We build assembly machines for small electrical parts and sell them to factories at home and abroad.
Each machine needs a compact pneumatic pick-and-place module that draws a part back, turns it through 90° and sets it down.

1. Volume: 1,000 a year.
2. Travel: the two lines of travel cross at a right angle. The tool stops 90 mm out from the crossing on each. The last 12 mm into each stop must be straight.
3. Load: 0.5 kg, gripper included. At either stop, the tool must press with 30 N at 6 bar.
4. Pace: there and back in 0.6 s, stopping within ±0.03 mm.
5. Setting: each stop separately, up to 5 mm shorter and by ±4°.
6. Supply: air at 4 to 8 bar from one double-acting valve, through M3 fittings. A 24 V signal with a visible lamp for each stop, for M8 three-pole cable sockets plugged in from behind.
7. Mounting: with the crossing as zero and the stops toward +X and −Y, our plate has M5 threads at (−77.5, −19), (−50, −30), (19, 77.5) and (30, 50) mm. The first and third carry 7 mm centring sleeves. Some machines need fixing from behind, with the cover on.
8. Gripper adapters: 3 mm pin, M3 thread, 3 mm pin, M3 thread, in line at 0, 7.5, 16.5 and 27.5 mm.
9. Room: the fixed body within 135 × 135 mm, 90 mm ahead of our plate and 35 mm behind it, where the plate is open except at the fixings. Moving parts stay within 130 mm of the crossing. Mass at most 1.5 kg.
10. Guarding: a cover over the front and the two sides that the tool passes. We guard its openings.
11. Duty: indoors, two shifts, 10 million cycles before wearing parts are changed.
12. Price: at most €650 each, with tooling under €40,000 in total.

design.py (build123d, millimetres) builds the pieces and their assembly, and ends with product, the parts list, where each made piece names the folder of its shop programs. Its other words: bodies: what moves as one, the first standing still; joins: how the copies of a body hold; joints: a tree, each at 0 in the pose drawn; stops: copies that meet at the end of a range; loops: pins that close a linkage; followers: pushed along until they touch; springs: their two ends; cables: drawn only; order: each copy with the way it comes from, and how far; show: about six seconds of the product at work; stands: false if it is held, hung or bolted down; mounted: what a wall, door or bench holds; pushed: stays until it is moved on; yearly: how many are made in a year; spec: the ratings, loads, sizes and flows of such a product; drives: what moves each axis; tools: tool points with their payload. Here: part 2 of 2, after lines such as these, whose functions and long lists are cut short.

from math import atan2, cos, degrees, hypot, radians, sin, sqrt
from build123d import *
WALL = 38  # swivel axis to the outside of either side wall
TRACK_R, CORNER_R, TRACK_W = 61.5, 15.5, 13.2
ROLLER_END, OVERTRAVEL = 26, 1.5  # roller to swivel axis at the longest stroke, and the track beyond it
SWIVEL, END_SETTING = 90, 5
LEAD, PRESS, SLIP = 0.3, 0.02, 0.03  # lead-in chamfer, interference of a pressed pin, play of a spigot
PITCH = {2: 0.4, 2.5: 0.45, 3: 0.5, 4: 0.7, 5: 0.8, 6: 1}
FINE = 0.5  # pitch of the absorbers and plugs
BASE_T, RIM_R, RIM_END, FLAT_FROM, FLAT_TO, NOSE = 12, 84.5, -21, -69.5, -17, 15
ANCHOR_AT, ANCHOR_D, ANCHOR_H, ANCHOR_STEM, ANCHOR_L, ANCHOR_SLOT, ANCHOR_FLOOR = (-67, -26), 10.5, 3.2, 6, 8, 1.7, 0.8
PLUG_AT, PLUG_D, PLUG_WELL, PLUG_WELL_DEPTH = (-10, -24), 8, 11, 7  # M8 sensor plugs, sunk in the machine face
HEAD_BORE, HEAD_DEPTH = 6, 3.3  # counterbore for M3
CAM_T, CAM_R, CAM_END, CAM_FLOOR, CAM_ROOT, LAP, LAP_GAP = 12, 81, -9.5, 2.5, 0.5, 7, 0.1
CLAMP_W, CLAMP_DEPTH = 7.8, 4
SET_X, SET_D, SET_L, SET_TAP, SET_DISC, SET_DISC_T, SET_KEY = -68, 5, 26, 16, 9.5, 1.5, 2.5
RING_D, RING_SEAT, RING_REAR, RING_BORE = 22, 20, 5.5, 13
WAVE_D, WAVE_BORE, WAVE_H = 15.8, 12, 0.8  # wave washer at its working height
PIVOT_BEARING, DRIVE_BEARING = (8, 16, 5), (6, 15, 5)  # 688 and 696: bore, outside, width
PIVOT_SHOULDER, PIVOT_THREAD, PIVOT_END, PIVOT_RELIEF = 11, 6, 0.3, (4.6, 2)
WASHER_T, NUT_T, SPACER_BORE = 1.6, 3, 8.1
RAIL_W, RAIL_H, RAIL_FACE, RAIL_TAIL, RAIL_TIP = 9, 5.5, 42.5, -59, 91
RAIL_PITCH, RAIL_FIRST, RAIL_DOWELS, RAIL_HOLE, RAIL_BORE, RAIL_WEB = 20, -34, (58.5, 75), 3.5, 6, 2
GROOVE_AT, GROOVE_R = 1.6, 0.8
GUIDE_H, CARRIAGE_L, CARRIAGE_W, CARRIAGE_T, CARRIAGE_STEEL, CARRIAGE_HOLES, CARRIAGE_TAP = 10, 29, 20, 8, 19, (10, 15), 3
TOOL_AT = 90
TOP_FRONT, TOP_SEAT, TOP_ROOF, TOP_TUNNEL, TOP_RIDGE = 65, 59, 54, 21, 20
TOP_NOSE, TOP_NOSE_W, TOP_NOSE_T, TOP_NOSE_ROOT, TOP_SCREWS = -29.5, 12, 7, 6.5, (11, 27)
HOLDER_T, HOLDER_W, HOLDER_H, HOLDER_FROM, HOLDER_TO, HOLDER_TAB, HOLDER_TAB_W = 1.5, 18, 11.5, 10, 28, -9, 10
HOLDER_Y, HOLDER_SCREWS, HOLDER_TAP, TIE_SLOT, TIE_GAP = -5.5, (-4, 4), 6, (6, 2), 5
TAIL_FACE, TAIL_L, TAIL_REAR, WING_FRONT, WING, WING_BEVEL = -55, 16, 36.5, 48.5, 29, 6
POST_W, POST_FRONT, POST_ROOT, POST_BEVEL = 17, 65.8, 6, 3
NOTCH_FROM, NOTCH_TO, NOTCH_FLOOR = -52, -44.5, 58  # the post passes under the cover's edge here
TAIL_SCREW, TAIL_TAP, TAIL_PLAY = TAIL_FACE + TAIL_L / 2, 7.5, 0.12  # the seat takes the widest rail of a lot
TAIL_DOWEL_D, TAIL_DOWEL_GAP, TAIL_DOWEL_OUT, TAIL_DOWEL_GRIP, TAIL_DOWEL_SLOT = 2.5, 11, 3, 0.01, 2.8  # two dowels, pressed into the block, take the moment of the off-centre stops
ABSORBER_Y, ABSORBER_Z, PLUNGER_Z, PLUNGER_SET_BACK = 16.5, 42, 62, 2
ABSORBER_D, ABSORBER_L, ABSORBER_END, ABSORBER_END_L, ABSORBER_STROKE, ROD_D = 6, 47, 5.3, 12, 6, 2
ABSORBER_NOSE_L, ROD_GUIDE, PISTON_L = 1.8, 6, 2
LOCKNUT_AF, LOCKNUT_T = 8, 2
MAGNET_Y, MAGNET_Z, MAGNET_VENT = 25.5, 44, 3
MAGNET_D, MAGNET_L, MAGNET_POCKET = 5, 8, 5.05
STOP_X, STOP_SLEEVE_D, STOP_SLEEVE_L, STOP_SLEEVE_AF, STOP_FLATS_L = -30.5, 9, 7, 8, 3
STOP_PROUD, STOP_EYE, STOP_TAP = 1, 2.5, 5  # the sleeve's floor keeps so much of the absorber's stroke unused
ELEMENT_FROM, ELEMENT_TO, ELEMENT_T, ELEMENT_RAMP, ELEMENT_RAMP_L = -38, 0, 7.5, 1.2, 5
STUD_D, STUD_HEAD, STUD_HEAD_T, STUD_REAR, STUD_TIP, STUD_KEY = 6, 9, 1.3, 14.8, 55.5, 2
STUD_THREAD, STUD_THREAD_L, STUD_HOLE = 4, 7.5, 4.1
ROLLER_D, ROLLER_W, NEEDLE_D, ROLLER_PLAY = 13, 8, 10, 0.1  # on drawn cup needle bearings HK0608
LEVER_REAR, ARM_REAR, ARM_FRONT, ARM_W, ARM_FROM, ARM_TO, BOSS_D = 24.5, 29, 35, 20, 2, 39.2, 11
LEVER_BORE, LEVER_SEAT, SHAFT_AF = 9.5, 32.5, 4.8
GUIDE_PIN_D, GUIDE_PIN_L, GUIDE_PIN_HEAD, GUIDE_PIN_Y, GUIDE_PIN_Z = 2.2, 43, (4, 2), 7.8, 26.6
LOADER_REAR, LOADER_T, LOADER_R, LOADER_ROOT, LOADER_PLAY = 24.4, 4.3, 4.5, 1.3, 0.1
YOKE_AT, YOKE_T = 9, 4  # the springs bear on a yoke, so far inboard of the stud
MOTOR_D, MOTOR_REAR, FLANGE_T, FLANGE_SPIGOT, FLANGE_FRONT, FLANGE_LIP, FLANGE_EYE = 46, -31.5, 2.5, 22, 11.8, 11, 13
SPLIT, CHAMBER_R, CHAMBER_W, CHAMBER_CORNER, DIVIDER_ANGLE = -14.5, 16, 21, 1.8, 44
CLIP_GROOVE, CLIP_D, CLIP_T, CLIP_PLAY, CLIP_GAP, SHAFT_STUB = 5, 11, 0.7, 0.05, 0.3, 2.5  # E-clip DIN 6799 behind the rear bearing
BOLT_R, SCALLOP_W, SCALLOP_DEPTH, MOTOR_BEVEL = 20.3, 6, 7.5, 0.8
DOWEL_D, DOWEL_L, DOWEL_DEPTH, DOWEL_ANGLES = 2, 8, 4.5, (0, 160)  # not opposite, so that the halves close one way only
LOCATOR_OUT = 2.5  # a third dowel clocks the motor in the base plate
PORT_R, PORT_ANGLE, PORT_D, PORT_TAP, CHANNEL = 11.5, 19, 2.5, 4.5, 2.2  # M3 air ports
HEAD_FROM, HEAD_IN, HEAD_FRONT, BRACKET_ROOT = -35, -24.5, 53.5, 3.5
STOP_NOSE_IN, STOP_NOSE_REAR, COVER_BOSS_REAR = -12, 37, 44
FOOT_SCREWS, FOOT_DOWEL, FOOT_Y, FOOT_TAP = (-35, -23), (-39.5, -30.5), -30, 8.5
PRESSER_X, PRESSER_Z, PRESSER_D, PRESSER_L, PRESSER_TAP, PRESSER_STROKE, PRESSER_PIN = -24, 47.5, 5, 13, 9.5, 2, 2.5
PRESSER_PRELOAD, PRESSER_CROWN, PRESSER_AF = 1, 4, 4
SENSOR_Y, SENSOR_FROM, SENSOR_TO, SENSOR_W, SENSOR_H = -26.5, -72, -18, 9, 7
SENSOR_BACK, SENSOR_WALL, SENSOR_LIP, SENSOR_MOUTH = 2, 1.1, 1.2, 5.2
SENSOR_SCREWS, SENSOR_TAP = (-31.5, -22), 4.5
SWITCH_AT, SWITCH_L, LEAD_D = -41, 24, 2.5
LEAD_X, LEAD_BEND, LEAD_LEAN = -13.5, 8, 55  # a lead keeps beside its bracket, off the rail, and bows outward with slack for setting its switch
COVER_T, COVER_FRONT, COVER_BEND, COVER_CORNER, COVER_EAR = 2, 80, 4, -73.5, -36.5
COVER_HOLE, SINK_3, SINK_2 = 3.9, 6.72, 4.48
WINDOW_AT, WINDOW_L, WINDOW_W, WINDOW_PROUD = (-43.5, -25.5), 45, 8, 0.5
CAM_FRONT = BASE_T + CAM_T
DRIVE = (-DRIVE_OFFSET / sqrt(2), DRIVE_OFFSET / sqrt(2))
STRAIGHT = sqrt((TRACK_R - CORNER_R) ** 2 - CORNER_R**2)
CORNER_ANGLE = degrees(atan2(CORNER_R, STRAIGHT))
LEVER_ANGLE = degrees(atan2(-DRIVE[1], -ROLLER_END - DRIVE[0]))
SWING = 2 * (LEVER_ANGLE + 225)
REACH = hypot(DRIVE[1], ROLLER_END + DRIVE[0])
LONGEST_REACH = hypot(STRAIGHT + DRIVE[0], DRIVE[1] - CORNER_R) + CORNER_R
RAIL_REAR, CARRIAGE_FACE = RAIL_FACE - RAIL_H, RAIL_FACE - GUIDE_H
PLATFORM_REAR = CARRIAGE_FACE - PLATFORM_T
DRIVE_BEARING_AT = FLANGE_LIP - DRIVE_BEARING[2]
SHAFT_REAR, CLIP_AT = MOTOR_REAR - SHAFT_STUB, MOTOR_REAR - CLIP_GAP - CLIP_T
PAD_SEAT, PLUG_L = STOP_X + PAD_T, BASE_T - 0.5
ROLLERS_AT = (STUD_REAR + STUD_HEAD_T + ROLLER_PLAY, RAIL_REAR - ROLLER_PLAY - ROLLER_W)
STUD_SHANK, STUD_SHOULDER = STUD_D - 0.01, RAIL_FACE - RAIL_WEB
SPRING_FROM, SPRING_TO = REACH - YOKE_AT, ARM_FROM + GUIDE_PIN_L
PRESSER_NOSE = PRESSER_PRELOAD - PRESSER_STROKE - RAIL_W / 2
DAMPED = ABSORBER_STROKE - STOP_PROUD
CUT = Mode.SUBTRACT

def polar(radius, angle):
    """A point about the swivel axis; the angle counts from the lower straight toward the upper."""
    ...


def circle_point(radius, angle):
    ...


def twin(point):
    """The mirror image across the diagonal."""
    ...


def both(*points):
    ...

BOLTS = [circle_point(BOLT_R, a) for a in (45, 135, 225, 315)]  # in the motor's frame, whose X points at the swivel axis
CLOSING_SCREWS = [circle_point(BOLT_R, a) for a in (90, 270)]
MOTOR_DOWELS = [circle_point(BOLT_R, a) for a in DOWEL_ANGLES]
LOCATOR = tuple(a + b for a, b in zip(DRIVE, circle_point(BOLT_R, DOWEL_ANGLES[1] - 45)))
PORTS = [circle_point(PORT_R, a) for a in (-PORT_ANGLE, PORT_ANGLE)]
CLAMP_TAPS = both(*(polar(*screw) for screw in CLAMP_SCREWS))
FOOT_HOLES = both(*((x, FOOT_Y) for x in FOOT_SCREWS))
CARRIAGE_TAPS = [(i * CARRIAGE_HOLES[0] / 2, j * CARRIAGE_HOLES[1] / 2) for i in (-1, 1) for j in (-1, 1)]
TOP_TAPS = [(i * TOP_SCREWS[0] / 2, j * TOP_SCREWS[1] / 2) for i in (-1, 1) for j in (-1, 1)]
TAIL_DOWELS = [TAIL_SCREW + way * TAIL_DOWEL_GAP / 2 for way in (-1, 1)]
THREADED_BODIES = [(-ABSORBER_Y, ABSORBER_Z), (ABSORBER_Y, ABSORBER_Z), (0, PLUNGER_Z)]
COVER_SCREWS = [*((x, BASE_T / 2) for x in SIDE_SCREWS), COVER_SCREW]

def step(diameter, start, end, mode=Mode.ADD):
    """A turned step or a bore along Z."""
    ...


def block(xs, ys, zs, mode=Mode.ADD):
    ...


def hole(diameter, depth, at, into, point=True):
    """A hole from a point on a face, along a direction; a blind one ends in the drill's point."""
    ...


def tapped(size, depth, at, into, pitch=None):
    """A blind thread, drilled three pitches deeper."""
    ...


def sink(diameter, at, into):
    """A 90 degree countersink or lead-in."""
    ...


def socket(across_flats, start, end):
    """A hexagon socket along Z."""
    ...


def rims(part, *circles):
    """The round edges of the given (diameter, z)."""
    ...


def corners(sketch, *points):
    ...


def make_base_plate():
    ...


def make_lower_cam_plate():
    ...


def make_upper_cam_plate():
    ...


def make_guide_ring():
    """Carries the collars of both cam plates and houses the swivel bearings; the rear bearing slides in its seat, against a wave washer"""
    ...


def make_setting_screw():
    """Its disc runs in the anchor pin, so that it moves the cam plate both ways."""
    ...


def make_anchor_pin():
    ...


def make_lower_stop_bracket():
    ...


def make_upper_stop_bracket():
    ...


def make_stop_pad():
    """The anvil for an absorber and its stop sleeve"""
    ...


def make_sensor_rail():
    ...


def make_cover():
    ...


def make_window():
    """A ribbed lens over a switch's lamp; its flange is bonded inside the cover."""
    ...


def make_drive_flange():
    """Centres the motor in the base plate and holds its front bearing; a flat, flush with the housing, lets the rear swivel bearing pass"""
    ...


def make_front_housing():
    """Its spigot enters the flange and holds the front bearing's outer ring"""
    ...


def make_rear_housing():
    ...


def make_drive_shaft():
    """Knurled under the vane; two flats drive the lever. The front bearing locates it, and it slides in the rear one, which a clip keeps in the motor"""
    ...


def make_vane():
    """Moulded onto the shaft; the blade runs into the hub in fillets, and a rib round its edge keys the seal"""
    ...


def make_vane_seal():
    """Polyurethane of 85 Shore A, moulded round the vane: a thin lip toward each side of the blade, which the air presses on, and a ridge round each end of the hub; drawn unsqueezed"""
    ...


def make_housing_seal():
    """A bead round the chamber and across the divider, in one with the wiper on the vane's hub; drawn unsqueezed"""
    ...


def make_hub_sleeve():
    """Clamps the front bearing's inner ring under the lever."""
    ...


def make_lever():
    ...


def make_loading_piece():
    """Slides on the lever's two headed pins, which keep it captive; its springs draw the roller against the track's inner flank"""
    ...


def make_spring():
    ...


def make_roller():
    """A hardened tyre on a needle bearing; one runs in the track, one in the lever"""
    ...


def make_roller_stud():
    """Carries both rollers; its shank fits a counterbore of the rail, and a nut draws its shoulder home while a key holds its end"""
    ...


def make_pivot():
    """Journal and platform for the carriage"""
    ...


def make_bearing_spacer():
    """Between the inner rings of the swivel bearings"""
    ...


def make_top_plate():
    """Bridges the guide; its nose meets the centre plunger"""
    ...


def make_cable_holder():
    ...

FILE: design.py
# ---------------------------------------------------------------- slide


def tail_outline():
    half = [(WING - WING_BEVEL, TAIL_REAR), (WING, TAIL_REAR + WING_BEVEL), (WING, WING_FRONT - 1), (WING - 1, WING_FRONT), (POST_W / 2, WING_FRONT), (POST_W / 2, POST_FRONT - POST_BEVEL), (POST_W / 2 - POST_BEVEL, POST_FRONT)]
    with BuildSketch() as cross:
        Polygon(*half, *((-y, z) for y, z in reversed(half)), align=None)
        fillet(corners(cross, (POST_W / 2, WING_FRONT), (-POST_W / 2, WING_FRONT)), POST_ROOT)
    return cross.sketch


def make_tail_block():
    """Rides on the rail's tail with the absorbers and the switch magnets."""
    with BuildPart() as tail:
        extrude(Plane.YZ.offset(TAIL_FACE) * tail_outline(), TAIL_L, dir=(1, 0, 0))
        block((TAIL_FACE, TAIL_FACE + TAIL_L), (-(RAIL_W + TAIL_PLAY) / 2, (RAIL_W + TAIL_PLAY) / 2), (TAIL_REAR, RAIL_FACE), CUT)
        block((NOTCH_FROM, NOTCH_TO), (-POST_W, POST_W), (NOTCH_FLOOR, POST_FRONT), CUT)
        for y, z in THREADED_BODIES:
            hole(ABSORBER_D, TAIL_L, (TAIL_FACE, y, z), (1, 0, 0), point=False)
        for way in (-1, 1):
            hole(MAGNET_VENT, TAIL_L, (TAIL_FACE, way * MAGNET_Y, MAGNET_Z), (1, 0, 0), point=False)
            hole(MAGNET_POCKET, MAGNET_L, (TAIL_FACE + TAIL_L, way * MAGNET_Y, MAGNET_Z), (-1, 0, 0))
        tapped(3, TAIL_TAP, (TAIL_SCREW, 0, RAIL_FACE), (0, 0, 1))
        for x in TAIL_DOWELS:
            hole(TAIL_DOWEL_D - TAIL_DOWEL_GRIP, DOWEL_L - TAIL_DOWEL_OUT + 1, (x, 0, RAIL_FACE), (0, 0, 1))
    return tail.part


def make_stop_element():
    """Each pressure piece runs up a ramp onto a hardened side before the straight begins, and then holds the roller on the track's inner flank"""
    half = [(ELEMENT_FROM, RAIL_W / 2), (ELEMENT_TO - ELEMENT_RAMP_L, RAIL_W / 2), (ELEMENT_TO, RAIL_W / 2 - ELEMENT_RAMP)]
    with BuildPart() as element:
        with BuildSketch():
            Polygon(*((x, -y) for x, y in half), *reversed(half), align=None)
        extrude(amount=ELEMENT_T)
        with Locations((RAIL_FIRST, 0)):
            step(3, 0, ELEMENT_T, CUT)
        with Locations((-ROLLER_END, 0)):
            step(STUD_HOLE, 0, ELEMENT_T, CUT)
        chamfer(rims(element, (STUD_HOLE, 0)), LEAD)
    return element.part


def make_stop_sleeve():
    """The metal end stop, screwed home until its floor seats on an absorber's nose"""
    with BuildPart() as sleeve:
        step(STOP_SLEEVE_D, -STOP_SLEEVE_L, 0)
        step(ABSORBER_D, -STOP_SLEEVE_L, STOP_TAP - STOP_SLEEVE_L, CUT)
        step(ABSORBER_D - FINE, -STOP_SLEEVE_L, -STOP_PROUD, CUT)
        step(STOP_EYE, -STOP_PROUD, 0, CUT)
        chamfer(rims(sleeve, (STOP_SLEEVE_D, 0)), LEAD)
        for way in (-1, 1):
            block((-STOP_SLEEVE_D, STOP_SLEEVE_D), (way * STOP_SLEEVE_AF / 2, way * STOP_SLEEVE_D), (-STOP_FLATS_L, 0), CUT)
    return sleeve.part


# ---------------------------------------------------------------- bought parts


def make_rail():
    with BuildPart() as rail:
        block((RAIL_TAIL, RAIL_TIP), (-RAIL_W / 2, RAIL_W / 2), (RAIL_REAR, RAIL_FACE))
        chamfer(rail.edges().filter_by(Axis.X) + rail.edges().filter_by(Axis.Y), LEAD)
        for way in (-1, 1):
            hole(2 * GROOVE_R, RAIL_TIP - RAIL_TAIL, (RAIL_TAIL, way * RAIL_W / 2, RAIL_REAR + GROOVE_AT), (1, 0, 0), point=False)
        with Locations(*((x, 0) for x in (TAIL_SCREW, -ROLLER_END, *range(RAIL_FIRST, RAIL_TIP, RAIL_PITCH)))):
            step(RAIL_HOLE, RAIL_REAR, RAIL_FACE, CUT)
            step(RAIL_BORE, RAIL_REAR, RAIL_FACE - RAIL_WEB, CUT)
        hole(STUD_HOLE, RAIL_WEB, (-ROLLER_END, 0, STUD_SHOULDER), (0, 0, 1), point=False)
        for diameter, z in ((RAIL_BORE, RAIL_REAR), (STUD_HOLE, STUD_SHOULDER)):
            sink(diameter + 2 * LEAD, (-ROLLER_END, 0, z), (0, 0, 1))
        with Locations(*((x, 0) for x in RAIL_DOWELS)):
            step(3, RAIL_REAR, RAIL_FACE, CUT)
        with BuildSketch(Plane.XY.offset(RAIL_FACE)):  # a hole and a slot for the tail block's dowels, both H7
            with Locations((TAIL_DOWELS[0], 0)):
                Circle(TAIL_DOWEL_D / 2)
            with Locations((TAIL_DOWELS[1], 0)):
                SlotOverall(TAIL_DOWEL_SLOT, TAIL_DOWEL_D)
        extrude(amount=-TAIL_DOWEL_OUT - 0.5, mode=CUT)
        chamfer(rail.edges(Select.LAST).group_by(Axis.Z)[-1], LEAD)
    return rail.part


def make_carriage():
    """Steel body, end caps with wipers, and a rib for each row of balls"""
    ends, front = (-CARRIAGE_L / 2, CARRIAGE_L / 2), CARRIAGE_FACE + CARRIAGE_T
    with BuildPart() as carriage:
        block((-CARRIAGE_STEEL / 2, CARRIAGE_STEEL / 2), (-CARRIAGE_W / 2, CARRIAGE_W / 2), (CARRIAGE_FACE, front))
        block(ends, (LEAD - CARRIAGE_W / 2, CARRIAGE_W / 2 - LEAD), (CARRIAGE_FACE + LEAD, front))
        block(ends, (-RAIL_W / 2 - 0.02, RAIL_W / 2 + 0.02), (RAIL_REAR - 0.02, front), CUT)
        with BuildSketch(Plane.YZ):
            with Locations(*((way * RAIL_W / 2, RAIL_REAR + GROOVE_AT) for way in (-1, 1))):
                Circle(GROOVE_R - 0.02)
        extrude(amount=CARRIAGE_STEEL / 2, both=True)
        with Locations(*CARRIAGE_TAPS):
            step(3, CARRIAGE_FACE, CARRIAGE_FACE + CARRIAGE_TAP, CUT)
    return carriage.part


def bearing_ring(size, outer):
    bore, outside, width = size
    race = bore + 0.325 * (outside - bore)
    with BuildPart() as ring:
        step(outside if outer else race, 0, width)
        step(race + 0.04 if outer else bore, 0, width, CUT)
        if outer:
            step(outside - 2.2, 0, LEAD, CUT)
            step(outside - 2.2, width - LEAD, width, CUT)
        seat = outside if outer else bore
        chamfer(rims(ring, (seat, 0), (seat, width)), 0.2)
    return ring.part


def tube(outside, bore, length):
    with BuildPart() as ring:
        step(outside, 0, length)
        step(bore, 0, length, CUT)
    return ring.part


def pin(diameter, length):
    with BuildPart() as dowel:
        step(diameter, 0, length)
        chamfer(dowel.edges().filter_by(GeomType.CIRCLE), 0.2)
    return dowel.part


def make_guide_pin():
    """Its head seats a spring"""
    with BuildPart() as headed:
        add(pin(GUIDE_PIN_D, GUIDE_PIN_L + 1))
        step(GUIDE_PIN_HEAD[0], GUIDE_PIN_L, GUIDE_PIN_L + GUIDE_PIN_HEAD[1])
    return headed.part


def cap_screw(size, length):
    head, key = {3: (5.5, 2.5), 4: (7, 3)}[size]
    with BuildPart() as screw:
        step(head, 0, size)
        step(size, -length, 0)
        chamfer(rims(screw, (head, size), (size, -length)), size / 10)
        socket(key, 0.45 * size, size)
    return screw.part


def button_screw(length):
    with BuildPart() as screw:
        with BuildSketch(Plane.XZ):
            with BuildLine():
                Polyline((1.15, 1.65), (0, 1.65), (0, 0), (2.85, 0), (2.85, 0.25))
                RadiusArc((2.85, 0.25), (1.15, 1.65), -3)
            make_face()
        revolve()
        step(3, -length, 0)
        chamfer(rims(screw, (3, -length)), LEAD)
        socket(2, 0.6, 1.65)
    return screw.part


def sunk_screw(size, head, length):
    with BuildPart() as screw:
        Cone(size / 2, head / 2, (head - size) / 2, align=(Align.CENTER, Align.CENTER, Align.MAX))
        step(size, -length, 0)
        chamfer(rims(screw, (size, -length)), size / 10)
        socket(size * 2 / 3, -0.4 * size, 0)
    return screw.part


def set_screw(size, length):
    with BuildPart() as screw:
        step(size, -length, 0)
        chamfer(rims(screw, (size, -length)), size / 10)
        socket(size / 2, -size / 2, 0)
    return screw.part


def nut(size, across_flats, height):
    with BuildPart() as body:
        step(across_flats * 2 / sqrt(3), 0, height)
        chamfer(body.edges().filter_by(GeomType.CIRCLE), across_flats * 0.075, across_flats * 0.075)
        with BuildSketch():
            RegularPolygon(across_flats / 2 - 0.005, 6, major_radius=False)
        extrude(amount=height, mode=Mode.INTERSECT)
        step(size, 0, height, CUT)
    return body.part


def make_shaft_clip():
    """E-clip DIN 6799, open toward +X"""
    with BuildPart() as clip:
        add(tube(CLIP_D, CLIP_GROOVE, CLIP_T))
        block((0, CLIP_D), (-0.41 * CLIP_GROOVE, 0.41 * CLIP_GROOVE), (0, CLIP_T), CUT)
    return clip.part


def make_absorber_body():
    """The nose is at z = 0; a cross-head filling screw closes the far end."""
    with BuildPart() as body:
        step(ABSORBER_END, -ABSORBER_L, 0)
        step(ABSORBER_D, ABSORBER_END_L - ABSORBER_L, -ABSORBER_NOSE_L)
        chamfer(rims(body, (ABSORBER_END, -ABSORBER_L), (ABSORBER_D, ABSORBER_END_L - ABSORBER_L), (ABSORBER_D, -ABSORBER_NOSE_L), (ABSORBER_END, 0)), LEAD)
        step(4.2, -ABSORBER_L, 0.5 - ABSORBER_L, CUT)
        step(3.6, 0.1 - ABSORBER_L, 0.5 - ABSORBER_L)
        block((-1.1, 1.1), (-0.25, 0.25), (-ABSORBER_L, 1 - ABSORBER_L), CUT)
        block((-0.25, 0.25), (-1.1, 1.1), (-ABSORBER_L, 1 - ABSORBER_L), CUT)
        step(ROD_D + 0.04, -ROD_GUIDE, 0, CUT)
        step(ROD_D + 1.54, -ROD_GUIDE - PISTON_L - ABSORBER_STROKE, -ROD_GUIDE, CUT)
    return body.part


def make_absorber_rod():
    """Drawn pushed in, with its tip level with the stop sleeve"""
    with BuildPart() as rod:
        step(ROD_D, -ROD_GUIDE - DAMPED, STOP_PROUD)
        step(ROD_D + 1.5, -ROD_GUIDE - DAMPED - PISTON_L, -ROD_GUIDE - DAMPED)
        chamfer(rims(rod, (ROD_D, STOP_PROUD)), LEAD)
    return rod.part


def make_pressure_piece_body():
    """Spring plunger with spanner flats at the nose, which is at z = 0"""
    with BuildPart() as body:
        step(PRESSER_D, -PRESSER_L, 0)
        chamfer(rims(body, (PRESSER_D, -PRESSER_L)), LEAD)
        for way in (-1, 1):
            block((-PRESSER_D, PRESSER_D), (way * PRESSER_AF / 2, way * PRESSER_D), (-1.5, 0), CUT)
        step(PRESSER_PIN + 0.04, -3, 0, CUT)
        step(PRESSER_PIN + 0.84, -4 - PRESSER_STROKE, -3, CUT)
    return body.part


def make_pressure_piece_pin():
    """Drawn fully out; its hardened end is crowned"""
    with BuildPart() as plunger:
        step(PRESSER_PIN, -3, PRESSER_STROKE)
        with Locations((0, 0, PRESSER_STROKE - PRESSER_CROWN)):
            Sphere(PRESSER_CROWN, mode=Mode.INTERSECT)
        step(PRESSER_PIN + 0.8, -4, -3)
    return plunger.part


def make_switch():
    """Proximity switch for a T-slot, jacked against the rail's lips by its set screw"""
    ends, lips = (-SWITCH_L / 2, SWITCH_L / 2), SENSOR_H - SENSOR_LIP
    with BuildPart() as switch:
        block(ends, (-3.05, 3.05), (SENSOR_BACK + 0.2, lips))
        block(ends, (-2.5, 2.5), (lips, SENSOR_H))
        with Locations((3 - SWITCH_L / 2, 0)):
            step(2.5, 0, SENSOR_H, CUT)
    return switch.part


def make_sensor_plug():
    """M8 panel plug with three pins, potted onto its lead; the hexagon bears at z = 0"""
    with BuildPart() as plug:
        add(nut(3, 10, 3))
        step(6, 0, 7)
        step(PLUG_D, -PLUG_L, 0)
        step(5.6, -PLUG_L, 7 - PLUG_L, CUT)
        with Locations((1.7, 0), (-1.7, 0), (0, 1.7)):
            step(1, 1 - PLUG_L, 7 - PLUG_L)
    return plug.part


# ---------------------------------------------------------------- assembly

FRONT = Location(Plane((0, 0, WALL), x_dir=(0, 1, 0), z_dir=(1, 0, 0)))
MOTOR = FRONT * Pos(*DRIVE) * Rot(Z=-45)
LEVER = FRONT * Pos(*DRIVE) * Rot(Z=LEVER_ANGLE)
AHEAD, BACK, ALONG, INWARD = (0, 0, 1), (0, 0, -1), (1, 0, 0), (0, 1, 0)


def at(point, z_dir=AHEAD, x_dir=None, frame=FRONT):
    return frame * Location(Plane(point, x_dir or ((1, 0, 0) if z_dir[2] else (0, 0, 1)), z_dir))


def pair(point, z_dir=AHEAD, x_dir=None):
    """A place by the lower wall, and its mirror image by the upper."""
    x_dir = x_dir or ((1, 0, 0) if z_dir[2] else (0, 0, 1))
    return [at(point, z_dir, x_dir), at(twin(point), twin(z_dir), twin(x_dir))]


def roller_reach(turn):
    """From the drive axis to the middle of the track, with the lever turned so far from either end."""
    dx, dy = circle_point(1, LEVER_ANGLE - min(turn, SWING - turn))

    def to_arc(centre, radius):
        x, y = centre[0] - DRIVE[0], centre[1] - DRIVE[1]
        return x * dx + y * dy + sqrt(radius**2 - (x * dy - y * dx) ** 2)

    def passed(point):
        return (point[0] - DRIVE[0]) * dy - (point[1] - DRIVE[1]) * dx < 0

    if passed(polar(TRACK_R, CORNER_ANGLE)) and passed((-STRAIGHT, 0)) or dy > 0:
        return to_arc((0, 0), TRACK_R)
    return to_arc((-STRAIGHT, CORNER_R), CORNER_R) if passed((-STRAIGHT, 0)) else -DRIVE[1] / dy


NOSE_X = STOP_X - STOP_PROUD
PLUNGER_OUT = TOP_NOSE - STOP_X + PLUNGER_SET_BACK

if __name__ == "__main__":
    pivot_outer, pivot_inner = (bearing_ring(PIVOT_BEARING, outer) for outer in (True, False))
    drive_outer, drive_inner = (bearing_ring(DRIVE_BEARING, outer) for outer in (True, False))
    m3x6, m3x8, m3x16, m3x30, m4x16 = (cap_screw(*size) for size in ((3, 6), (3, 8), (3, 16), (3, 30), (4, 16)))
    button, sunk_3, sunk_2, grub = button_screw(6), sunk_screw(3, SINK_3, 8), sunk_screw(2, SINK_2, 6), set_screw(2.5, 5)
    dowel, tail_dowel, guide_pin, magnet, spring = pin(DOWEL_D, DOWEL_L), pin(TAIL_DOWEL_D, DOWEL_L), make_guide_pin(), pin(MAGNET_D, MAGNET_L), make_spring()
    setting_screw, anchor_pin, stop_pad, stop_sleeve = make_setting_screw(), make_anchor_pin(), make_stop_pad(), make_stop_sleeve()
    absorber, rod, locknut = make_absorber_body(), make_absorber_rod(), nut(ABSORBER_D, LOCKNUT_AF, LOCKNUT_T)
    presser, presser_pin, presser_nut = make_pressure_piece_body(), make_pressure_piece_pin(), nut(PRESSER_D, 8, 2.5)
    sensor_rail, switch, plug, window = make_sensor_rail(), make_switch(), make_sensor_plug(), make_window()
    roller, needle_bearing = make_roller(), tube(NEEDLE_D, STUD_D + 0.01, ROLLER_W)
    pivot_bearings = [at((0, 0, z)) for z in (RING_REAR, CAM_FRONT - PIVOT_BEARING[2])]
    drive_bearings = [MOTOR * Pos(Z=z) for z in (DRIVE_BEARING_AT, MOTOR_REAR)]
    noses = [at((NOSE_X - back, y, z), ALONG) for (y, z), back in zip(THREADED_BODIES, (0, 0, PLUNGER_SET_BACK))]
    pressers = pair((PRESSER_X, PRESSER_NOSE, PRESSER_Z), INWARD)
    assembly = Compound(children=[
        FRONT * make_base_plate(),  # Base plate-1
        FRONT * make_guide_ring(),  # Guide ring-1
        FRONT * Pos(Z=BASE_T) * make_lower_cam_plate(),  # Lower cam plate-1
        FRONT * Pos(Z=BASE_T) * make_upper_cam_plate(),  # Upper cam plate-1
        *[at((*p, CAM_FRONT - CLAMP_DEPTH)) * m4x16 for p in CLAMP_TAPS],  # Clamp screw
        *[p * anchor_pin for p in pair((*ANCHOR_AT, BASE_T))],  # Anchor pin
        *[p * setting_screw for p in pair((SET_X, ANCHOR_AT[1], BASE_T + CAM_T / 2), INWARD)],  # Setting screw
        MOTOR * make_drive_flange(),  # Drive flange-1
        MOTOR * make_front_housing(),  # Front housing-1
        MOTOR * make_rear_housing(),  # Rear housing-1
        *[MOTOR * Pos(*p, SPLIT - DOWEL_L / 2) * dowel for p in MOTOR_DOWELS],  # Housing dowel
        MOTOR * make_housing_seal(),  # Housing seal-1
        *[at((*p, MOTOR_REAR + SCALLOP_DEPTH), BACK, frame=MOTOR) * m3x16 for p in CLOSING_SCREWS],  # Housing screw
        at((*LOCATOR, LOCATOR_OUT - DOWEL_L)) * dowel,  # Motor dowel-1
        *[at((*p, MOTOR_REAR + SCALLOP_DEPTH), BACK, frame=MOTOR) * m3x30 for p in BOLTS],  # Drive screw
        *[p * drive_outer for p in drive_bearings],  # Drive bearing outer ring
        *[p * drive_inner for p in drive_bearings],  # Drive bearing inner ring
        LEVER * make_drive_shaft(),  # Drive shaft-1
        LEVER * Pos(Z=CLIP_AT) * make_shaft_clip(),  # Shaft clip-1
        LEVER * make_vane(),  # Vane-1
        LEVER * make_vane_seal(),  # Vane seal-1
        LEVER * make_hub_sleeve(),  # Hub sleeve-1
        LEVER * make_lever(),  # Lever-1
        LEVER * Pos(Z=LEVER_SEAT) * tube(9, 3.2, 0.8),  # Lever washer-1
        LEVER * Pos(Z=LEVER_SEAT + 0.8) * button,  # Lever screw-1
        *[at((ARM_FROM, way * GUIDE_PIN_Y, GUIDE_PIN_Z), ALONG, frame=LEVER) * guide_pin for way in (-1, 1)],  # Guide pin
        *[at((SPRING_FROM, way * GUIDE_PIN_Y, GUIDE_PIN_Z), ALONG, frame=LEVER) * spring for way in (-1, 1)],  # Spring
        LEVER * Pos(X=REACH) * make_loading_piece(),  # Loading piece-1
        *[p * pivot_outer for p in pivot_bearings],  # Swivel bearing outer ring
        *[p * pivot_inner for p in pivot_bearings],  # Swivel bearing inner ring
        at((0, 0, RING_REAR + PIVOT_BEARING[2])) * make_bearing_spacer(),  # Bearing spacer-1
        at((0, 0, RING_REAR + PIVOT_BEARING[2])) * tube(WAVE_D, WAVE_BORE, WAVE_H),  # Wave washer-1
        FRONT * make_pivot(),  # Pivot-1
        at((0, 0, RING_REAR), BACK) * tube(12, 6.4, WASHER_T),  # Pivot washer-1
        at((0, 0, RING_REAR - WASHER_T), BACK) * nut(PIVOT_THREAD, 10, NUT_T),  # Pivot nut-1
        FRONT * make_carriage(),  # Carriage-1
        *[at((*p, PLATFORM_REAR), BACK) * m3x6 for p in CARRIAGE_TAPS],  # Carriage screw
        FRONT * make_top_plate(),  # Top plate-1
        *[at((*p, TOP_SEAT)) * m3x30 for p in TOP_TAPS],  # Top plate screw
        at((0, HOLDER_Y, TOP_FRONT)) * make_cable_holder(),  # Cable holder-1
        *[at((x, HOLDER_Y, TOP_FRONT + HOLDER_T)) * button for x in HOLDER_SCREWS],  # Holder screw
        FRONT * make_rail(),  # Rail-1
        FRONT * make_tail_block(),  # Tail block-1
        *[at((x, 0, RAIL_FACE - TAIL_DOWEL_OUT)) * tail_dowel for x in TAIL_DOWELS],  # Tail dowel
        at((0, 0, RAIL_FACE)) * make_stop_element(),  # Stop element-1
        *[at((x, 0, RAIL_FACE - RAIL_WEB), BACK) * m3x8 for x in (TAIL_SCREW, RAIL_FIRST)],  # Rail screw
        at((-ROLLER_END, 0, 0)) * make_roller_stud(),  # Roller stud-1
        at((-ROLLER_END, 0, RAIL_FACE + ELEMENT_T)) * nut(STUD_THREAD, 7, 3.2),  # Stud nut-1
        *[at((-ROLLER_END, 0, z)) * roller for z in ROLLERS_AT],  # Roller
        *[at((-ROLLER_END, 0, z)) * needle_bearing for z in ROLLERS_AT],  # Needle bearing
        *[at((TAIL_FACE + TAIL_L - MAGNET_L, way * MAGNET_Y, MAGNET_Z), ALONG) * magnet for way in (-1, 1)],  # Magnet
        *[p * absorber for p in noses[:2]],  # Shock absorber
        *[p * Pos(Z=out) * rod for p, out in zip(noses, (0, DAMPED))],  # Absorber rod
        noses[2] * absorber,  # Centre plunger-1
        noses[2] * Pos(Z=PLUNGER_OUT) * rod,  # Plunger rod-1
        *[at((TAIL_FACE - LOCKNUT_T, y, z), ALONG) * locknut for y, z in THREADED_BODIES],  # Locknut
        *[p * Pos(Z=STOP_PROUD) * stop_sleeve for p in noses[:2]],  # Stop sleeve
        FRONT * make_lower_stop_bracket(),  # Lower stop bracket-1
        FRONT * make_upper_stop_bracket(),  # Upper stop bracket-1
        *[p * dowel for p in pair((*FOOT_DOWEL, BASE_T - DOWEL_DEPTH))],  # Bracket dowel
        *[at((*p, HEAD_DEPTH), BACK) * m3x16 for p in FOOT_HOLES],  # Bracket screw
        *[p * stop_pad for p in pair((PAD_SEAT, -ABSORBER_Y, ABSORBER_Z), (-1, 0, 0))],  # Stop pad
        *[p * presser for p in pressers],  # Pressure piece
        *[p * Pos(Z=-pressed) * presser_pin for p, pressed in zip(pressers, (PRESSER_PRELOAD, 0))],  # Pressure pin
        *[p * presser_nut for p in pair((PRESSER_X, STOP_NOSE_IN, PRESSER_Z), INWARD)],  # Pressure piece nut
        *[p * sensor_rail for p in pair((0, SENSOR_Y, HEAD_FRONT))],  # Sensor rail
        *[p * sunk_2 for x in SENSOR_SCREWS for p in pair((x, SENSOR_Y, HEAD_FRONT + SENSOR_BACK))],  # Sensor rail screw
        *[p * switch for p in pair((SWITCH_AT, SENSOR_Y, HEAD_FRONT))],  # Proximity switch
        *[p * grub for p in pair((SWITCH_AT + 3 - SWITCH_L / 2, SENSOR_Y, HEAD_FRONT + SENSOR_H))],  # Switch screw
        *[p * plug for p in pair((*PLUG_AT, BASE_T))],  # Sensor plug
        FRONT * make_cover(),  # Cover-1
        *[p * window for p in pair((*WINDOW_AT, COVER_FRONT - COVER_T))],  # Window
        *[p * sunk_3 for x, z in COVER_SCREWS for p in pair((x, -WALL, z), (0, -1, 0))],  # Cover screw
    ])


def spot(x, y, z, frame=FRONT):
    """A point of the plate's frame in the product's."""
    return list((frame * Pos(x, y, z)).position)


def way(x, y, z, frame=FRONT):
    return [a - b for a, b in zip(spot(x, y, z, frame), spot(0, 0, 0, frame))]


def copies(name, count):
    return [f"{name}-{k + 1}" for k in range(count)]


def made(name, material, finish, *threads):
    return {name: {"folder": name.lower().replace(" ", "_"), "material": material, "finish": finish, **({"threads": list(threads)} if threads else {})}}


def thread(male, size, start, end, pitch=None):
    return {"male": male, "d": size, "pitch": pitch or PITCH[size], "from": start, "to": end}


def put(names, direction, travel):
    return {"put": [names] if isinstance(names, str) else names, "from": direction, "travel": travel}


def group(name, first, *steps):
    return {"group": name, "steps": [{"put": [first] if isinstance(first, str) else first}, *steps]}


def stroke_steps(outward, count=64, seconds=2.6):
    """One stroke, with the loading piece where the track holds it; the absorbers slow both ends."""
    turns = [SWING * (k + 1 if outward else count - k - 1) / count for k in range(count)]
    pace = [1 + max(0, 6 - min(k, count - 1 - k)) / 4 for k in range(count)]
    return [{"move": {"drive": -turn, "loading piece": roller_reach(turn) - REACH}, "seconds": seconds * p / sum(pace), "steady": True} for turn, p in zip(turns, pace)]


ALUMINIUM, CASE_STEEL, TOUGH_STEEL, FREE_STEEL = "aluminium 6061-T6", "case-hardening steel 16MnCr5", "alloy steel 42CrMo4", "free-cutting steel 11SMnPb30"
BLACK, GREY_BLACK, SILVER, BRIGHT = "blackened steel", "#6a6c6e steel", "aluminium", "stainless steel"
GUIDE = "miniature recirculating ball guide size 9, rail 150 long, drilled to order"
ABSORBER = "hydraulic shock absorber M6x0.5, stroke 6, 0.8 J, return spring 1 to 3 N"
PLUNGER = "light spring plunger M6x0.5, stroke 6, 0.5 to 1.5 N"
PRESSER = "spring plunger M5 with spanner flats and a hardened, crowned pin, stroke 2, 12 to 28 N"
ABSORBER_THREAD = thread(True, ABSORBER_D, [0, 0, -ABSORBER_NOSE_L], [0, 0, ABSORBER_END_L - ABSORBER_L], FINE)
F, R, OUT, IN, UP, DOWN = way(0, 0, 1), way(0, 0, -1), way(1, 0, 0), way(-1, 0, 0), way(0, 1, 0), way(0, -1, 0)
ARM = way(1, 0, 0, LEVER)
BRACKETS, CAMS = ["Lower stop bracket-1", "Upper stop bracket-1"], ["Lower cam plate-1", "Upper cam plate-1"]

INWARDS, OUTWARDS, TAILWARDS, TOOLWARDS = (UP, IN), (DOWN, OUT), (IN, UP), (OUT, DOWN)
LEAD_Z, (LEAD_DOWN, LEAD_OUT) = HEAD_FRONT + (SENSOR_BACK + SENSOR_H) / 2, circle_point(LEAD_BEND, LEAD_LEAN)
SWITCH_LEAD = [
    ((SWITCH_AT + SWITCH_L / 2, SENSOR_Y, LEAD_Z), ALONG),
    ((LEAD_X - LEAD_BEND, SENSOR_Y, LEAD_Z), ALONG),
    ((LEAD_X, SENSOR_Y - LEAD_OUT, LEAD_Z - LEAD_DOWN), (0, -LEAD_OUT / LEAD_BEND, -LEAD_DOWN / LEAD_BEND)),
    ((LEAD_X, SENSOR_Y - LEAD_OUT - LEAD_BEND + LEAD_DOWN, LEAD_Z - LEAD_DOWN - LEAD_OUT), BACK),
    ((*PLUG_AT, BASE_T + 7), BACK),
]

product = {
    "name": "Pneumatic pick-and-place swivel module",
    "yearly": 1000,
    "pieces": {
        **made("Base plate", ALUMINIUM, SILVER, *(thread(False, PLUG_D, [*p, BASE_T], [*p, PLUG_WELL_DEPTH], FINE) for p in both(PLUG_AT))),
        **made("Lower cam plate", CASE_STEEL, GREY_BLACK, thread(False, SET_D, [SET_X, CAM_END, CAM_T / 2], [SET_X, CAM_END + SET_TAP, CAM_T / 2])),
        **made("Upper cam plate", CASE_STEEL, GREY_BLACK, thread(False, SET_D, twin((SET_X, CAM_END, CAM_T / 2)), twin((SET_X, CAM_END + SET_TAP, CAM_T / 2)))),
        **made("Guide ring", TOUGH_STEEL, BLACK),
        **made("Setting screw", "stainless steel 303", BLACK, thread(True, SET_D, [0, 0, SET_L], [0, 0, 3])),
        **made("Anchor pin", FREE_STEEL, BLACK),
        **made("Drive flange", ALUMINIUM, SILVER),
        **made("Front housing", ALUMINIUM, SILVER),
        **made("Rear housing", ALUMINIUM, SILVER),
        **made("Drive shaft", "steel C45", "nickel"),
        **made("Vane", "PA6-GF30", "black plastic"),
        **made("Vane seal", "TPU", "#2f6fb3 plastic"),
        **made("Housing seal", "TPU", "#2f6fb3 plastic"),
        **made("Hub sleeve", FREE_STEEL, GREY_BLACK),
        **made("Lever", CASE_STEEL, GREY_BLACK),
        **made("Loading piece", TOUGH_STEEL, GREY_BLACK),
        **made("Spring", "spring steel", "steel"),
        **made("Roller", "bearing steel 100Cr6", "steel"),
        **made("Roller stud", CASE_STEEL, "steel", thread(True, STUD_THREAD, [0, 0, STUD_TIP], [0, 0, STUD_TIP - STUD_THREAD_L])),
        **made("Pivot", TOUGH_STEEL, BLACK),
        **made("Bearing spacer", FREE_STEEL, BLACK),
        **made("Top plate", ALUMINIUM, SILVER),
        **made("Cable holder", "aluminium 5052-H32", SILVER),
        **made("Tail block", ALUMINIUM, SILVER, *(thread(False, ABSORBER_D, [TAIL_FACE, *p], [TAIL_FACE + TAIL_L, *p], FINE) for p in THREADED_BODIES)),
        **made("Stop element", "stainless steel 420", BRIGHT),
        **made("Stop sleeve", "stainless steel 303", BRIGHT, thread(False, ABSORBER_D, [0, 0, -STOP_SLEEVE_L], [0, 0, STOP_TAP - STOP_SLEEVE_L], FINE)),
        **made("Stop pad", "stainless steel 420", BRIGHT),
        **made("Lower stop bracket", ALUMINIUM, SILVER),
        **made("Upper stop bracket", ALUMINIUM, SILVER),
        **made("Sensor rail", "aluminium 6063-T6", SILVER),
        **made("Cover", "aluminium 5052-H32", SILVER),
        **made("Window", "PC", "clear"),
        "Rail": {"bought": GUIDE, "material": "steel", "finish": BRIGHT, "grams": 48},
        "Carriage": {"bought": GUIDE, "material": "steel", "finish": BRIGHT, "grams": 17, "threads": [thread(False, 3, [*p, CARRIAGE_FACE], [*p, CARRIAGE_FACE + CARRIAGE_TAP]) for p in CARRIAGE_TAPS]},
        "Swivel bearing outer ring": {"bought": "BEARING 688"},
        "Swivel bearing inner ring": {"bought": "BEARING 688"},
        "Drive bearing outer ring": {"bought": "BEARING 696"},
        "Drive bearing inner ring": {"bought": "BEARING 696"},
        "Needle bearing": {"bought": "drawn cup needle bearing HK0608, 6 x 10 x 8", "material": "steel", "finish": "steel", "grams": 2.1},
        "Shock absorber": {"bought": ABSORBER, "material": "steel", "finish": BRIGHT, "grams": 6, "threads": [ABSORBER_THREAD]},
        "Absorber rod": {"bought": ABSORBER, "material": "steel", "finish": BRIGHT, "grams": 0.5},
        "Centre plunger": {"bought": PLUNGER, "material": "steel", "finish": BRIGHT, "grams": 6, "threads": [ABSORBER_THREAD]},
        "Plunger rod": {"bought": PLUNGER, "material": "steel", "finish": BRIGHT, "grams": 0.5},
        "Pressure piece": {"bought": PRESSER, "material": "steel", "finish": BRIGHT, "grams": 1.3, "threads": [thread(True, PRESSER_D, [0, 0, -1.5], [0, 0, -PRESSER_L])]},
        "Pressure pin": {"bought": PRESSER, "material": "steel", "finish": BRIGHT, "grams": 0.2},
        "Locknut": {"bought": "thin locknut M6x0.5, 8 across flats", "material": "steel", "finish": BRIGHT, "grams": 0.4, "threads": [thread(False, ABSORBER_D, [0, 0, 0], [0, 0, LOCKNUT_T], FINE)]},
        "Pressure piece nut": {"bought": "ISO4035 M5"},
        "Stud nut": {"bought": "ISO4032 M4"},
        "Wave washer": {"bought": "bearing preload wave washer 15.8 x 12 x 0.2, 1.8 high when free, 30 N at 0.8", "material": "spring steel", "finish": "steel", "grams": 0.13},
        "Pivot nut": {"bought": "ISO4035 M6"},
        "Pivot washer": {"bought": "ISO7089 M6"},
        "Lever washer": {"bought": "large washer ISO 7093 3.2 x 9 x 0.8", "material": "steel", "finish": "zinc steel", "grams": 0.35},
        "Magnet": {"bought": "MAGNET 5x8"},
        "Proximity switch": {"bought": "magnetic proximity switch for slot 8, 24 V 100 mA, with lamp", "material": "PA6", "finish": "black plastic", "grams": 3, "threads": [thread(False, 2.5, [3 - SWITCH_L / 2, 0, SENSOR_BACK + 0.2], [3 - SWITCH_L / 2, 0, SENSOR_H])]},
        "Sensor plug": {"bought": "M8 panel plug for snap-in sockets, 3 poles, 30 V 3 A", "material": "brass", "finish": "nickel", "grams": 5, "threads": [thread(True, PLUG_D, [0, 0, 0], [0, 0, -PLUG_L], FINE)]},
        "Housing dowel": {"bought": "ISO2338 2x8"},
        "Bracket dowel": {"bought": "ISO2338 2x8"},
        "Motor dowel": {"bought": "ISO2338 2x8"},
        "Tail dowel": {"bought": "hardened dowel pin ISO 8734, 2.5 x 8", "material": "steel", "finish": "steel", "grams": 0.3},
        "Shaft clip": {"bought": "DIN6799 5"},
        "Guide pin": {"bought": "hardened and ground headed pin ISO 6751, 2.2 x 45", "material": "steel", "finish": "steel", "grams": 1.5},
        "Clamp screw": {"bought": "ISO4762 M4x16", "finish": "zinc steel"},
        "Drive screw": {"bought": "ISO4762 M3x30"},
        "Housing screw": {"bought": "ISO4762 M3x16"},
        "Top plate screw": {"bought": "ISO4762 M3x30"},
        "Bracket screw": {"bought": "ISO4762 M3x16"},
        "Rail screw": {"bought": "ISO4762 M3x8"},
        "Carriage screw": {"bought": "ISO4762 M3x6"},
        "Lever screw": {"bought": "ISO7380 M3x6"},
        "Holder screw": {"bought": "ISO7380 M3x6"},
        "Cover screw": {"bought": "ISO10642 M3x8", "finish": "zinc steel"},
        "Sensor rail screw": {"bought": "ISO10642 M2x6"},
        "Switch screw": {"bought": "ISO4026 M2.5x5"},
    },
    "bodies": {
        "frame": ["Base plate-1"],
        "lever": ["Drive shaft-1", "Shaft clip-1", "Vane-1", "Vane seal-1", *copies("Drive bearing inner ring", 2), "Hub sleeve-1", "Lever-1", "Lever washer-1", "Lever screw-1", *copies("Guide pin", 2), *copies("Spring", 2)],
        "loading piece": ["Loading piece-1"],
        "carrier": ["Pivot-1", *copies("Swivel bearing inner ring", 2), "Bearing spacer-1", "Pivot washer-1", "Pivot nut-1", "Carriage-1", *copies("Carriage screw", 4), "Top plate-1", *copies("Top plate screw", 4), "Cable holder-1", *copies("Holder screw", 2)],
        "slide": ["Rail-1", "Tail block-1", *copies("Tail dowel", 2), "Stop element-1", *copies("Rail screw", 2), "Roller stud-1", "Stud nut-1", *copies("Magnet", 2), *copies("Shock absorber", 2), "Centre plunger-1", *copies("Locknut", 3), *copies("Stop sleeve", 2)],
        "cam roller": ["Roller-1", "Needle bearing-1"],
        "lever roller": ["Roller-2", "Needle bearing-2"],
        "lower absorber rod": ["Absorber rod-1"],
        "upper absorber rod": ["Absorber rod-2"],
        "plunger rod": ["Plunger rod-1"],
        "lower pressure pin": ["Pressure pin-1"],
        "upper pressure pin": ["Pressure pin-2"],
    },
    # Every fixing screw, the nuts of pivot and stud, and the stop sleeves go in with medium threadlocker, which is not listed as a join
    "joins": [
        ["Guide ring-1", "Base plate-1", "glue"],
        ["Vane-1", "Drive shaft-1", "overmould"],
        ["Vane seal-1", "Vane-1", "overmould"],
        ["Drive bearing outer ring-2", "Rear housing-1", "press"],
        ["Drive bearing outer ring-1", "Drive flange-1", "press"],
        ["Swivel bearing outer ring-2", "Guide ring-1", "press"],
        *[[cup, tyre, "press"] for cup, tyre in zip(copies("Needle bearing", 2), copies("Roller", 2))],
        # the dowels are a push fit, m6 in H7, and lie captive between two blind holes
        *[[name, "Base plate-1", "press"] for name in copies("Bracket dowel", 2)],
        *[[name, "Front housing-1", "press"] for name in (*copies("Housing dowel", 2), "Motor dowel-1")],
        *[[name, "Tail block-1", "press"] for name in copies("Tail dowel", 2)],
        # the guide pins are set in retaining compound, which cures with the loading piece on them
        *[[name, "Lever-1", "glue"] for name in copies("Guide pin", 2)],
        *[[name, bracket, "press"] for name, bracket in zip(copies("Stop pad", 2), BRACKETS)],
        *[[name, "Tail block-1", "glue"] for name in copies("Magnet", 2)],
        *[[name, "Cover-1", "glue"] for name in copies("Window", 2)],
    ],
    # Each cam plate swings 5 degrees either way on its setting screw before it is clamped, and the absorbers set the straight stroke from 11 to 17.
    # Both are drawn fixed, at 90 degrees and the longest stroke; the swivel reaches its outer 5 degrees only with the plates reset
    "joints": [
        {"name": "drive", "type": "hinge", "on": "frame", "moves": "lever", "at": spot(*DRIVE, DRIVE_BEARING_AT), "axis": F, "range": [-SWING, 0]},
        {"name": "swivel", "type": "hinge", "on": "frame", "moves": "carrier", "at": spot(0, 0, BASE_T), "axis": F, "range": [-SWIVEL - END_SETTING, END_SETTING]},
        {"name": "stroke", "type": "slide", "on": "carrier", "moves": "slide", "at": spot(0, 0, RAIL_REAR + GROOVE_AT), "axis": OUT, "range": [ROLLER_END - TRACK_R, 0]},
        {"name": "loading piece", "type": "slide", "on": "lever", "moves": "loading piece", "at": spot(SPRING_FROM - YOKE_T / 2, 0, GUIDE_PIN_Z, LEVER), "axis": ARM, "range": [DRIVE[1] - REACH, LONGEST_REACH - REACH]},
        {"name": "cam roller", "type": "hinge", "on": "slide", "moves": "cam roller", "at": spot(-ROLLER_END, 0, BASE_T + LAP), "axis": F},
        {"name": "lever roller", "type": "hinge", "on": "slide", "moves": "lever roller", "at": spot(-ROLLER_END, 0, LEVER_SEAT), "axis": F},
        {"name": "lower absorber", "type": "slide", "on": "slide", "moves": "lower absorber rod", "at": spot(NOSE_X, *THREADED_BODIES[0]), "axis": OUT, "range": [-STOP_PROUD, DAMPED]},
        {"name": "upper absorber", "type": "slide", "on": "slide", "moves": "upper absorber rod", "at": spot(NOSE_X, *THREADED_BODIES[1]), "axis": OUT, "range": [-ABSORBER_STROKE, 0]},
        {"name": "centre plunger", "type": "slide", "on": "slide", "moves": "plunger rod", "at": spot(NOSE_X, *THREADED_BODIES[2]), "axis": OUT, "range": [-STOP_PROUD - PLUNGER_OUT, DAMPED - PLUNGER_OUT]},
        {"name": "lower pressure pin", "type": "slide", "on": "frame", "moves": "lower pressure pin", "at": spot(PRESSER_X, PRESSER_NOSE, PRESSER_Z), "axis": UP, "range": [PRESSER_PRELOAD - PRESSER_STROKE, PRESSER_PRELOAD]},
        {"name": "upper pressure pin", "type": "slide", "on": "frame", "moves": "upper pressure pin", "at": spot(*twin((PRESSER_X, PRESSER_NOSE, PRESSER_Z))), "axis": IN, "range": [-PRESSER_STROKE, 0]},
    ],
    "loops": [{"between": ["loading piece", "slide"], "at": spot(-ROLLER_END, 0, LOADER_REAR + LOADER_T / 2), "axis": F}],
    "followers": [
        # the track pushes the roller both ways; the springs, the pressure pieces and the stops all load its inner flank
        {"joint": "loading piece", "between": ["Roller-1", *CAMS], "pushed": True},
        {"joint": "lower absorber", "between": ["Absorber rod-1", "Stop pad-1"], "toward": 1},
        {"joint": "upper absorber", "between": ["Absorber rod-2", "Stop pad-2"], "toward": 1},
        {"joint": "centre plunger", "between": ["Plunger rod-1", "Top plate-1"], "toward": 1},
        {"joint": "lower pressure pin", "between": ["Pressure pin-1", "Stop element-1"], "toward": 1},
        {"joint": "upper pressure pin", "between": ["Pressure pin-2", "Stop element-1"], "toward": 1},
    ],
    # the same stop at the other end of the swivel is Stop sleeve-2 on Stop pad-2
    "stops": [{"joint": "stroke", "at": 0, "between": ["Stop sleeve-1", "Stop pad-1"]}],
    "springs": [{"copy": name, "from": ["loading piece", spot(SPRING_FROM, y, GUIDE_PIN_Z, LEVER)], "to": ["lever", spot(SPRING_TO, y, GUIDE_PIN_Z, LEVER)]} for name, y in zip(copies("Spring", 2), (-GUIDE_PIN_Y, GUIDE_PIN_Y))],
    # 0.6 MPa on a vane 21 wide between radii 6 and 16 gives 1.39 N m; the peak is at 8 bar. At 6 bar the lips press with 0.8 N/mm and the hub's ridges with 1.4,
    # which drags 0.12 N m at a friction of 0.1; the rating allows 0.29 N m. Chamber, track, guide and stop element get a lithium grease free of silicone and PTFE.
    "drives": [{"joint": "drive", "by": ["Rear housing-1", "Vane-1"], "rated": 1.1, "peak": 1.47, "speed": 840, "brake": False}],
    "tools": [{"on": "Rail-1", "at": spot(TOOL_AT, 0, RAIL_FACE), "payload_kg": 0.5}],
    # Air, 4 to 8 bar from the host's 5/2 valve and exhaust throttles: one M3 port for each side of the vane. The host's stop button dumps it.
    # 24 V, 0.1 A at most for each switch, from the host's controller: one M8 plug and one three-core lead (plus, minus, signal) to each proximity switch.
    "cables": [{"d": LEAD_D, "finish": "grey rubber", "through": [["frame", spot(*side(p)), way(*side(d))] for p, d in SWITCH_LEAD]} for side in (tuple, twin)],
    "order": [
        {"put": ["Base plate-1"]},
        put("Guide ring-1", F, 20),
        put(["Swivel bearing outer ring-2", "Swivel bearing inner ring-2"], F, 15),
        put(copies("Bracket dowel", 2), F, 15),
        # vane and seal are moulded onto the shaft, not slid on
        group("rotor", "Drive shaft-1", put("Vane-1", R, 30), put("Vane seal-1", ARM, 25)),
        group("flange", "Drive flange-1", put(["Drive bearing outer ring-1", "Drive bearing inner ring-1"], R, 20)),
        # the motor is greased, closed and tried for leaks as a unit of its own
        group(
            "motor",
            "Front housing-1",
            put(copies("Housing dowel", 2), R, 15),
            put("Motor dowel-1", F, 15),
            put("Housing seal-1", R, 20),
            put("@rotor", R, 60),
            put("Rear housing-1", R, 25),
            put(copies("Housing screw", 2), R, 25),
            put(["Drive bearing outer ring-2", "Drive bearing inner ring-2"], R, 12),
            put("Shaft clip-1", way(-1, 0, 0, LEVER), 12),
            put("@flange", F, 40),
        ),
        put("@motor", R, 40),
        put(copies("Drive screw", 4), R, 40),
        put(copies("Anchor pin", 2), F, 15),
        group("lower cam", CAMS[0], put("Setting screw-1", DOWN, 20)),
        put("@lower cam", F, 30),
        group("upper cam", CAMS[1], put("Setting screw-2", OUT, 20)),
        put("@upper cam", F, 30),
        put(copies("Clamp screw", 6), F, 25),
        put("Hub sleeve-1", F, 30),
        *[group(name, f"Roller-{k + 1}", put(f"Needle bearing-{k + 1}", F, 12)) for k, name in enumerate(("track roller", "slot roller"))],
        group("stud", "Roller stud-1", put("@track roller", F, 45)),
        put("@stud", F, 20),
        *[group(name, f"Guide pin-{k + 1}", put(f"Spring-{k + 1}", way(-1, 0, 0, LEVER), 45)) for k, name in enumerate(("first pin", "second pin"))],
        group("sprung lever", "Lever-1", put("Loading piece-1", R, 10), put("@first pin", ARM, 50), put("@second pin", ARM, 50)),
        put("@sprung lever", F, 35),
        put("Lever washer-1", F, 25),
        put("Lever screw-1", F, 25),
        put("@slot roller", F, 30),
        group("tail", "Tail block-1", put(copies("Tail dowel", 2), R, 15)),
        group(
            "arm",
            ["Rail-1", "Carriage-1"],
            put("@tail", F, 15),
            put("Stop element-1", F, 15),
            put(copies("Rail screw", 2), R, 15),
            put("Pivot-1", R, 15),
            put(copies("Carriage screw", 4), R, 35),
            put(copies("Magnet", 2), OUT, 10),
            put(["Shock absorber-1", "Absorber rod-1"], IN, 35),
            put(["Shock absorber-2", "Absorber rod-2"], IN, 35),
            put(copies("Locknut", 2), IN, 30),
            put(copies("Stop sleeve", 2), OUT, 14),
        ),
        put("@arm", F, 50),
        put("Bearing spacer-1", R, 25),
        put("Wave washer-1", R, 15),
        put(["Swivel bearing outer ring-1", "Swivel bearing inner ring-1"], R, 15),
        put("Pivot washer-1", R, 15),
        put("Pivot nut-1", R, 15),
        put("Stud nut-1", F, 15),
        put(["Centre plunger-1", "Plunger rod-1"], IN, 35),
        put("Locknut-3", IN, 30),
        put("Top plate-1", F, 40),
        put(copies("Top plate screw", 4), F, 40),
        put("Cable holder-1", F, 10),
        put(copies("Holder screw", 2), F, 20),
        *[
            step
            for k, name in enumerate(("lower stop", "upper stop"))
            for step in (
                group(name, BRACKETS[k], put(f"Stop pad-{k + 1}", TAILWARDS[k], 15), put([f"Pressure piece-{k + 1}", f"Pressure pin-{k + 1}"], INWARDS[k], 15), put(f"Pressure piece nut-{k + 1}", INWARDS[k], 15)),
                {"put": [f"@{name}"], "path": [[4 * v for v in F], [30 * v for v in OUTWARDS[k]]]},
            )
        ],
        put(copies("Bracket screw", 4), R, 20),
        put(copies("Sensor rail", 2), F, 15),
        put(copies("Sensor rail screw", 4), F, 15),
        put(copies("Sensor plug", 2), F, 15),
        *[put(f"Proximity switch-{k + 1}", TOOLWARDS[k], 36) for k in range(2)],
        put(copies("Switch screw", 2), F, 10),
        group("cover", "Cover-1", put(copies("Window", 2), R, 10)),
        put("@cover", F, 90),
        *[put(copies("Cover screw", 6)[k::2], OUTWARDS[k], 12) for k in range(2)],
    ],
    "show": [*stroke_steps(outward=True), {"move": {"drive": -SWING}, "seconds": 0.4}, *stroke_steps(outward=False), {"move": {"drive": 0}, "seconds": 0.4}],
    # The side toward the cam plates and the rail's way are open; the host machine guards them.
    "stands": False,
    "mounted": ["Base plate-1"],
    "spec": {
        "grams": 1360,
        "volts": 24,
        "loads": [{"on": "Rail-1", "newtons": 30, "way": IN, "at": spot(TOOL_AT, 0, RAIL_FACE)}, {"in": "Rear housing-1", "bar": 8}],
        "flows": [{"of": "air", "bar": 6, "in": spot(*port, MOTOR_REAR + 1, MOTOR), "out": spot(*circle_point(PORT_R + 1, angle), SPLIT, MOTOR), "bore": 2} for port, angle in zip(PORTS, (5 - DIVIDER_ANGLE, 90))],
    },
}
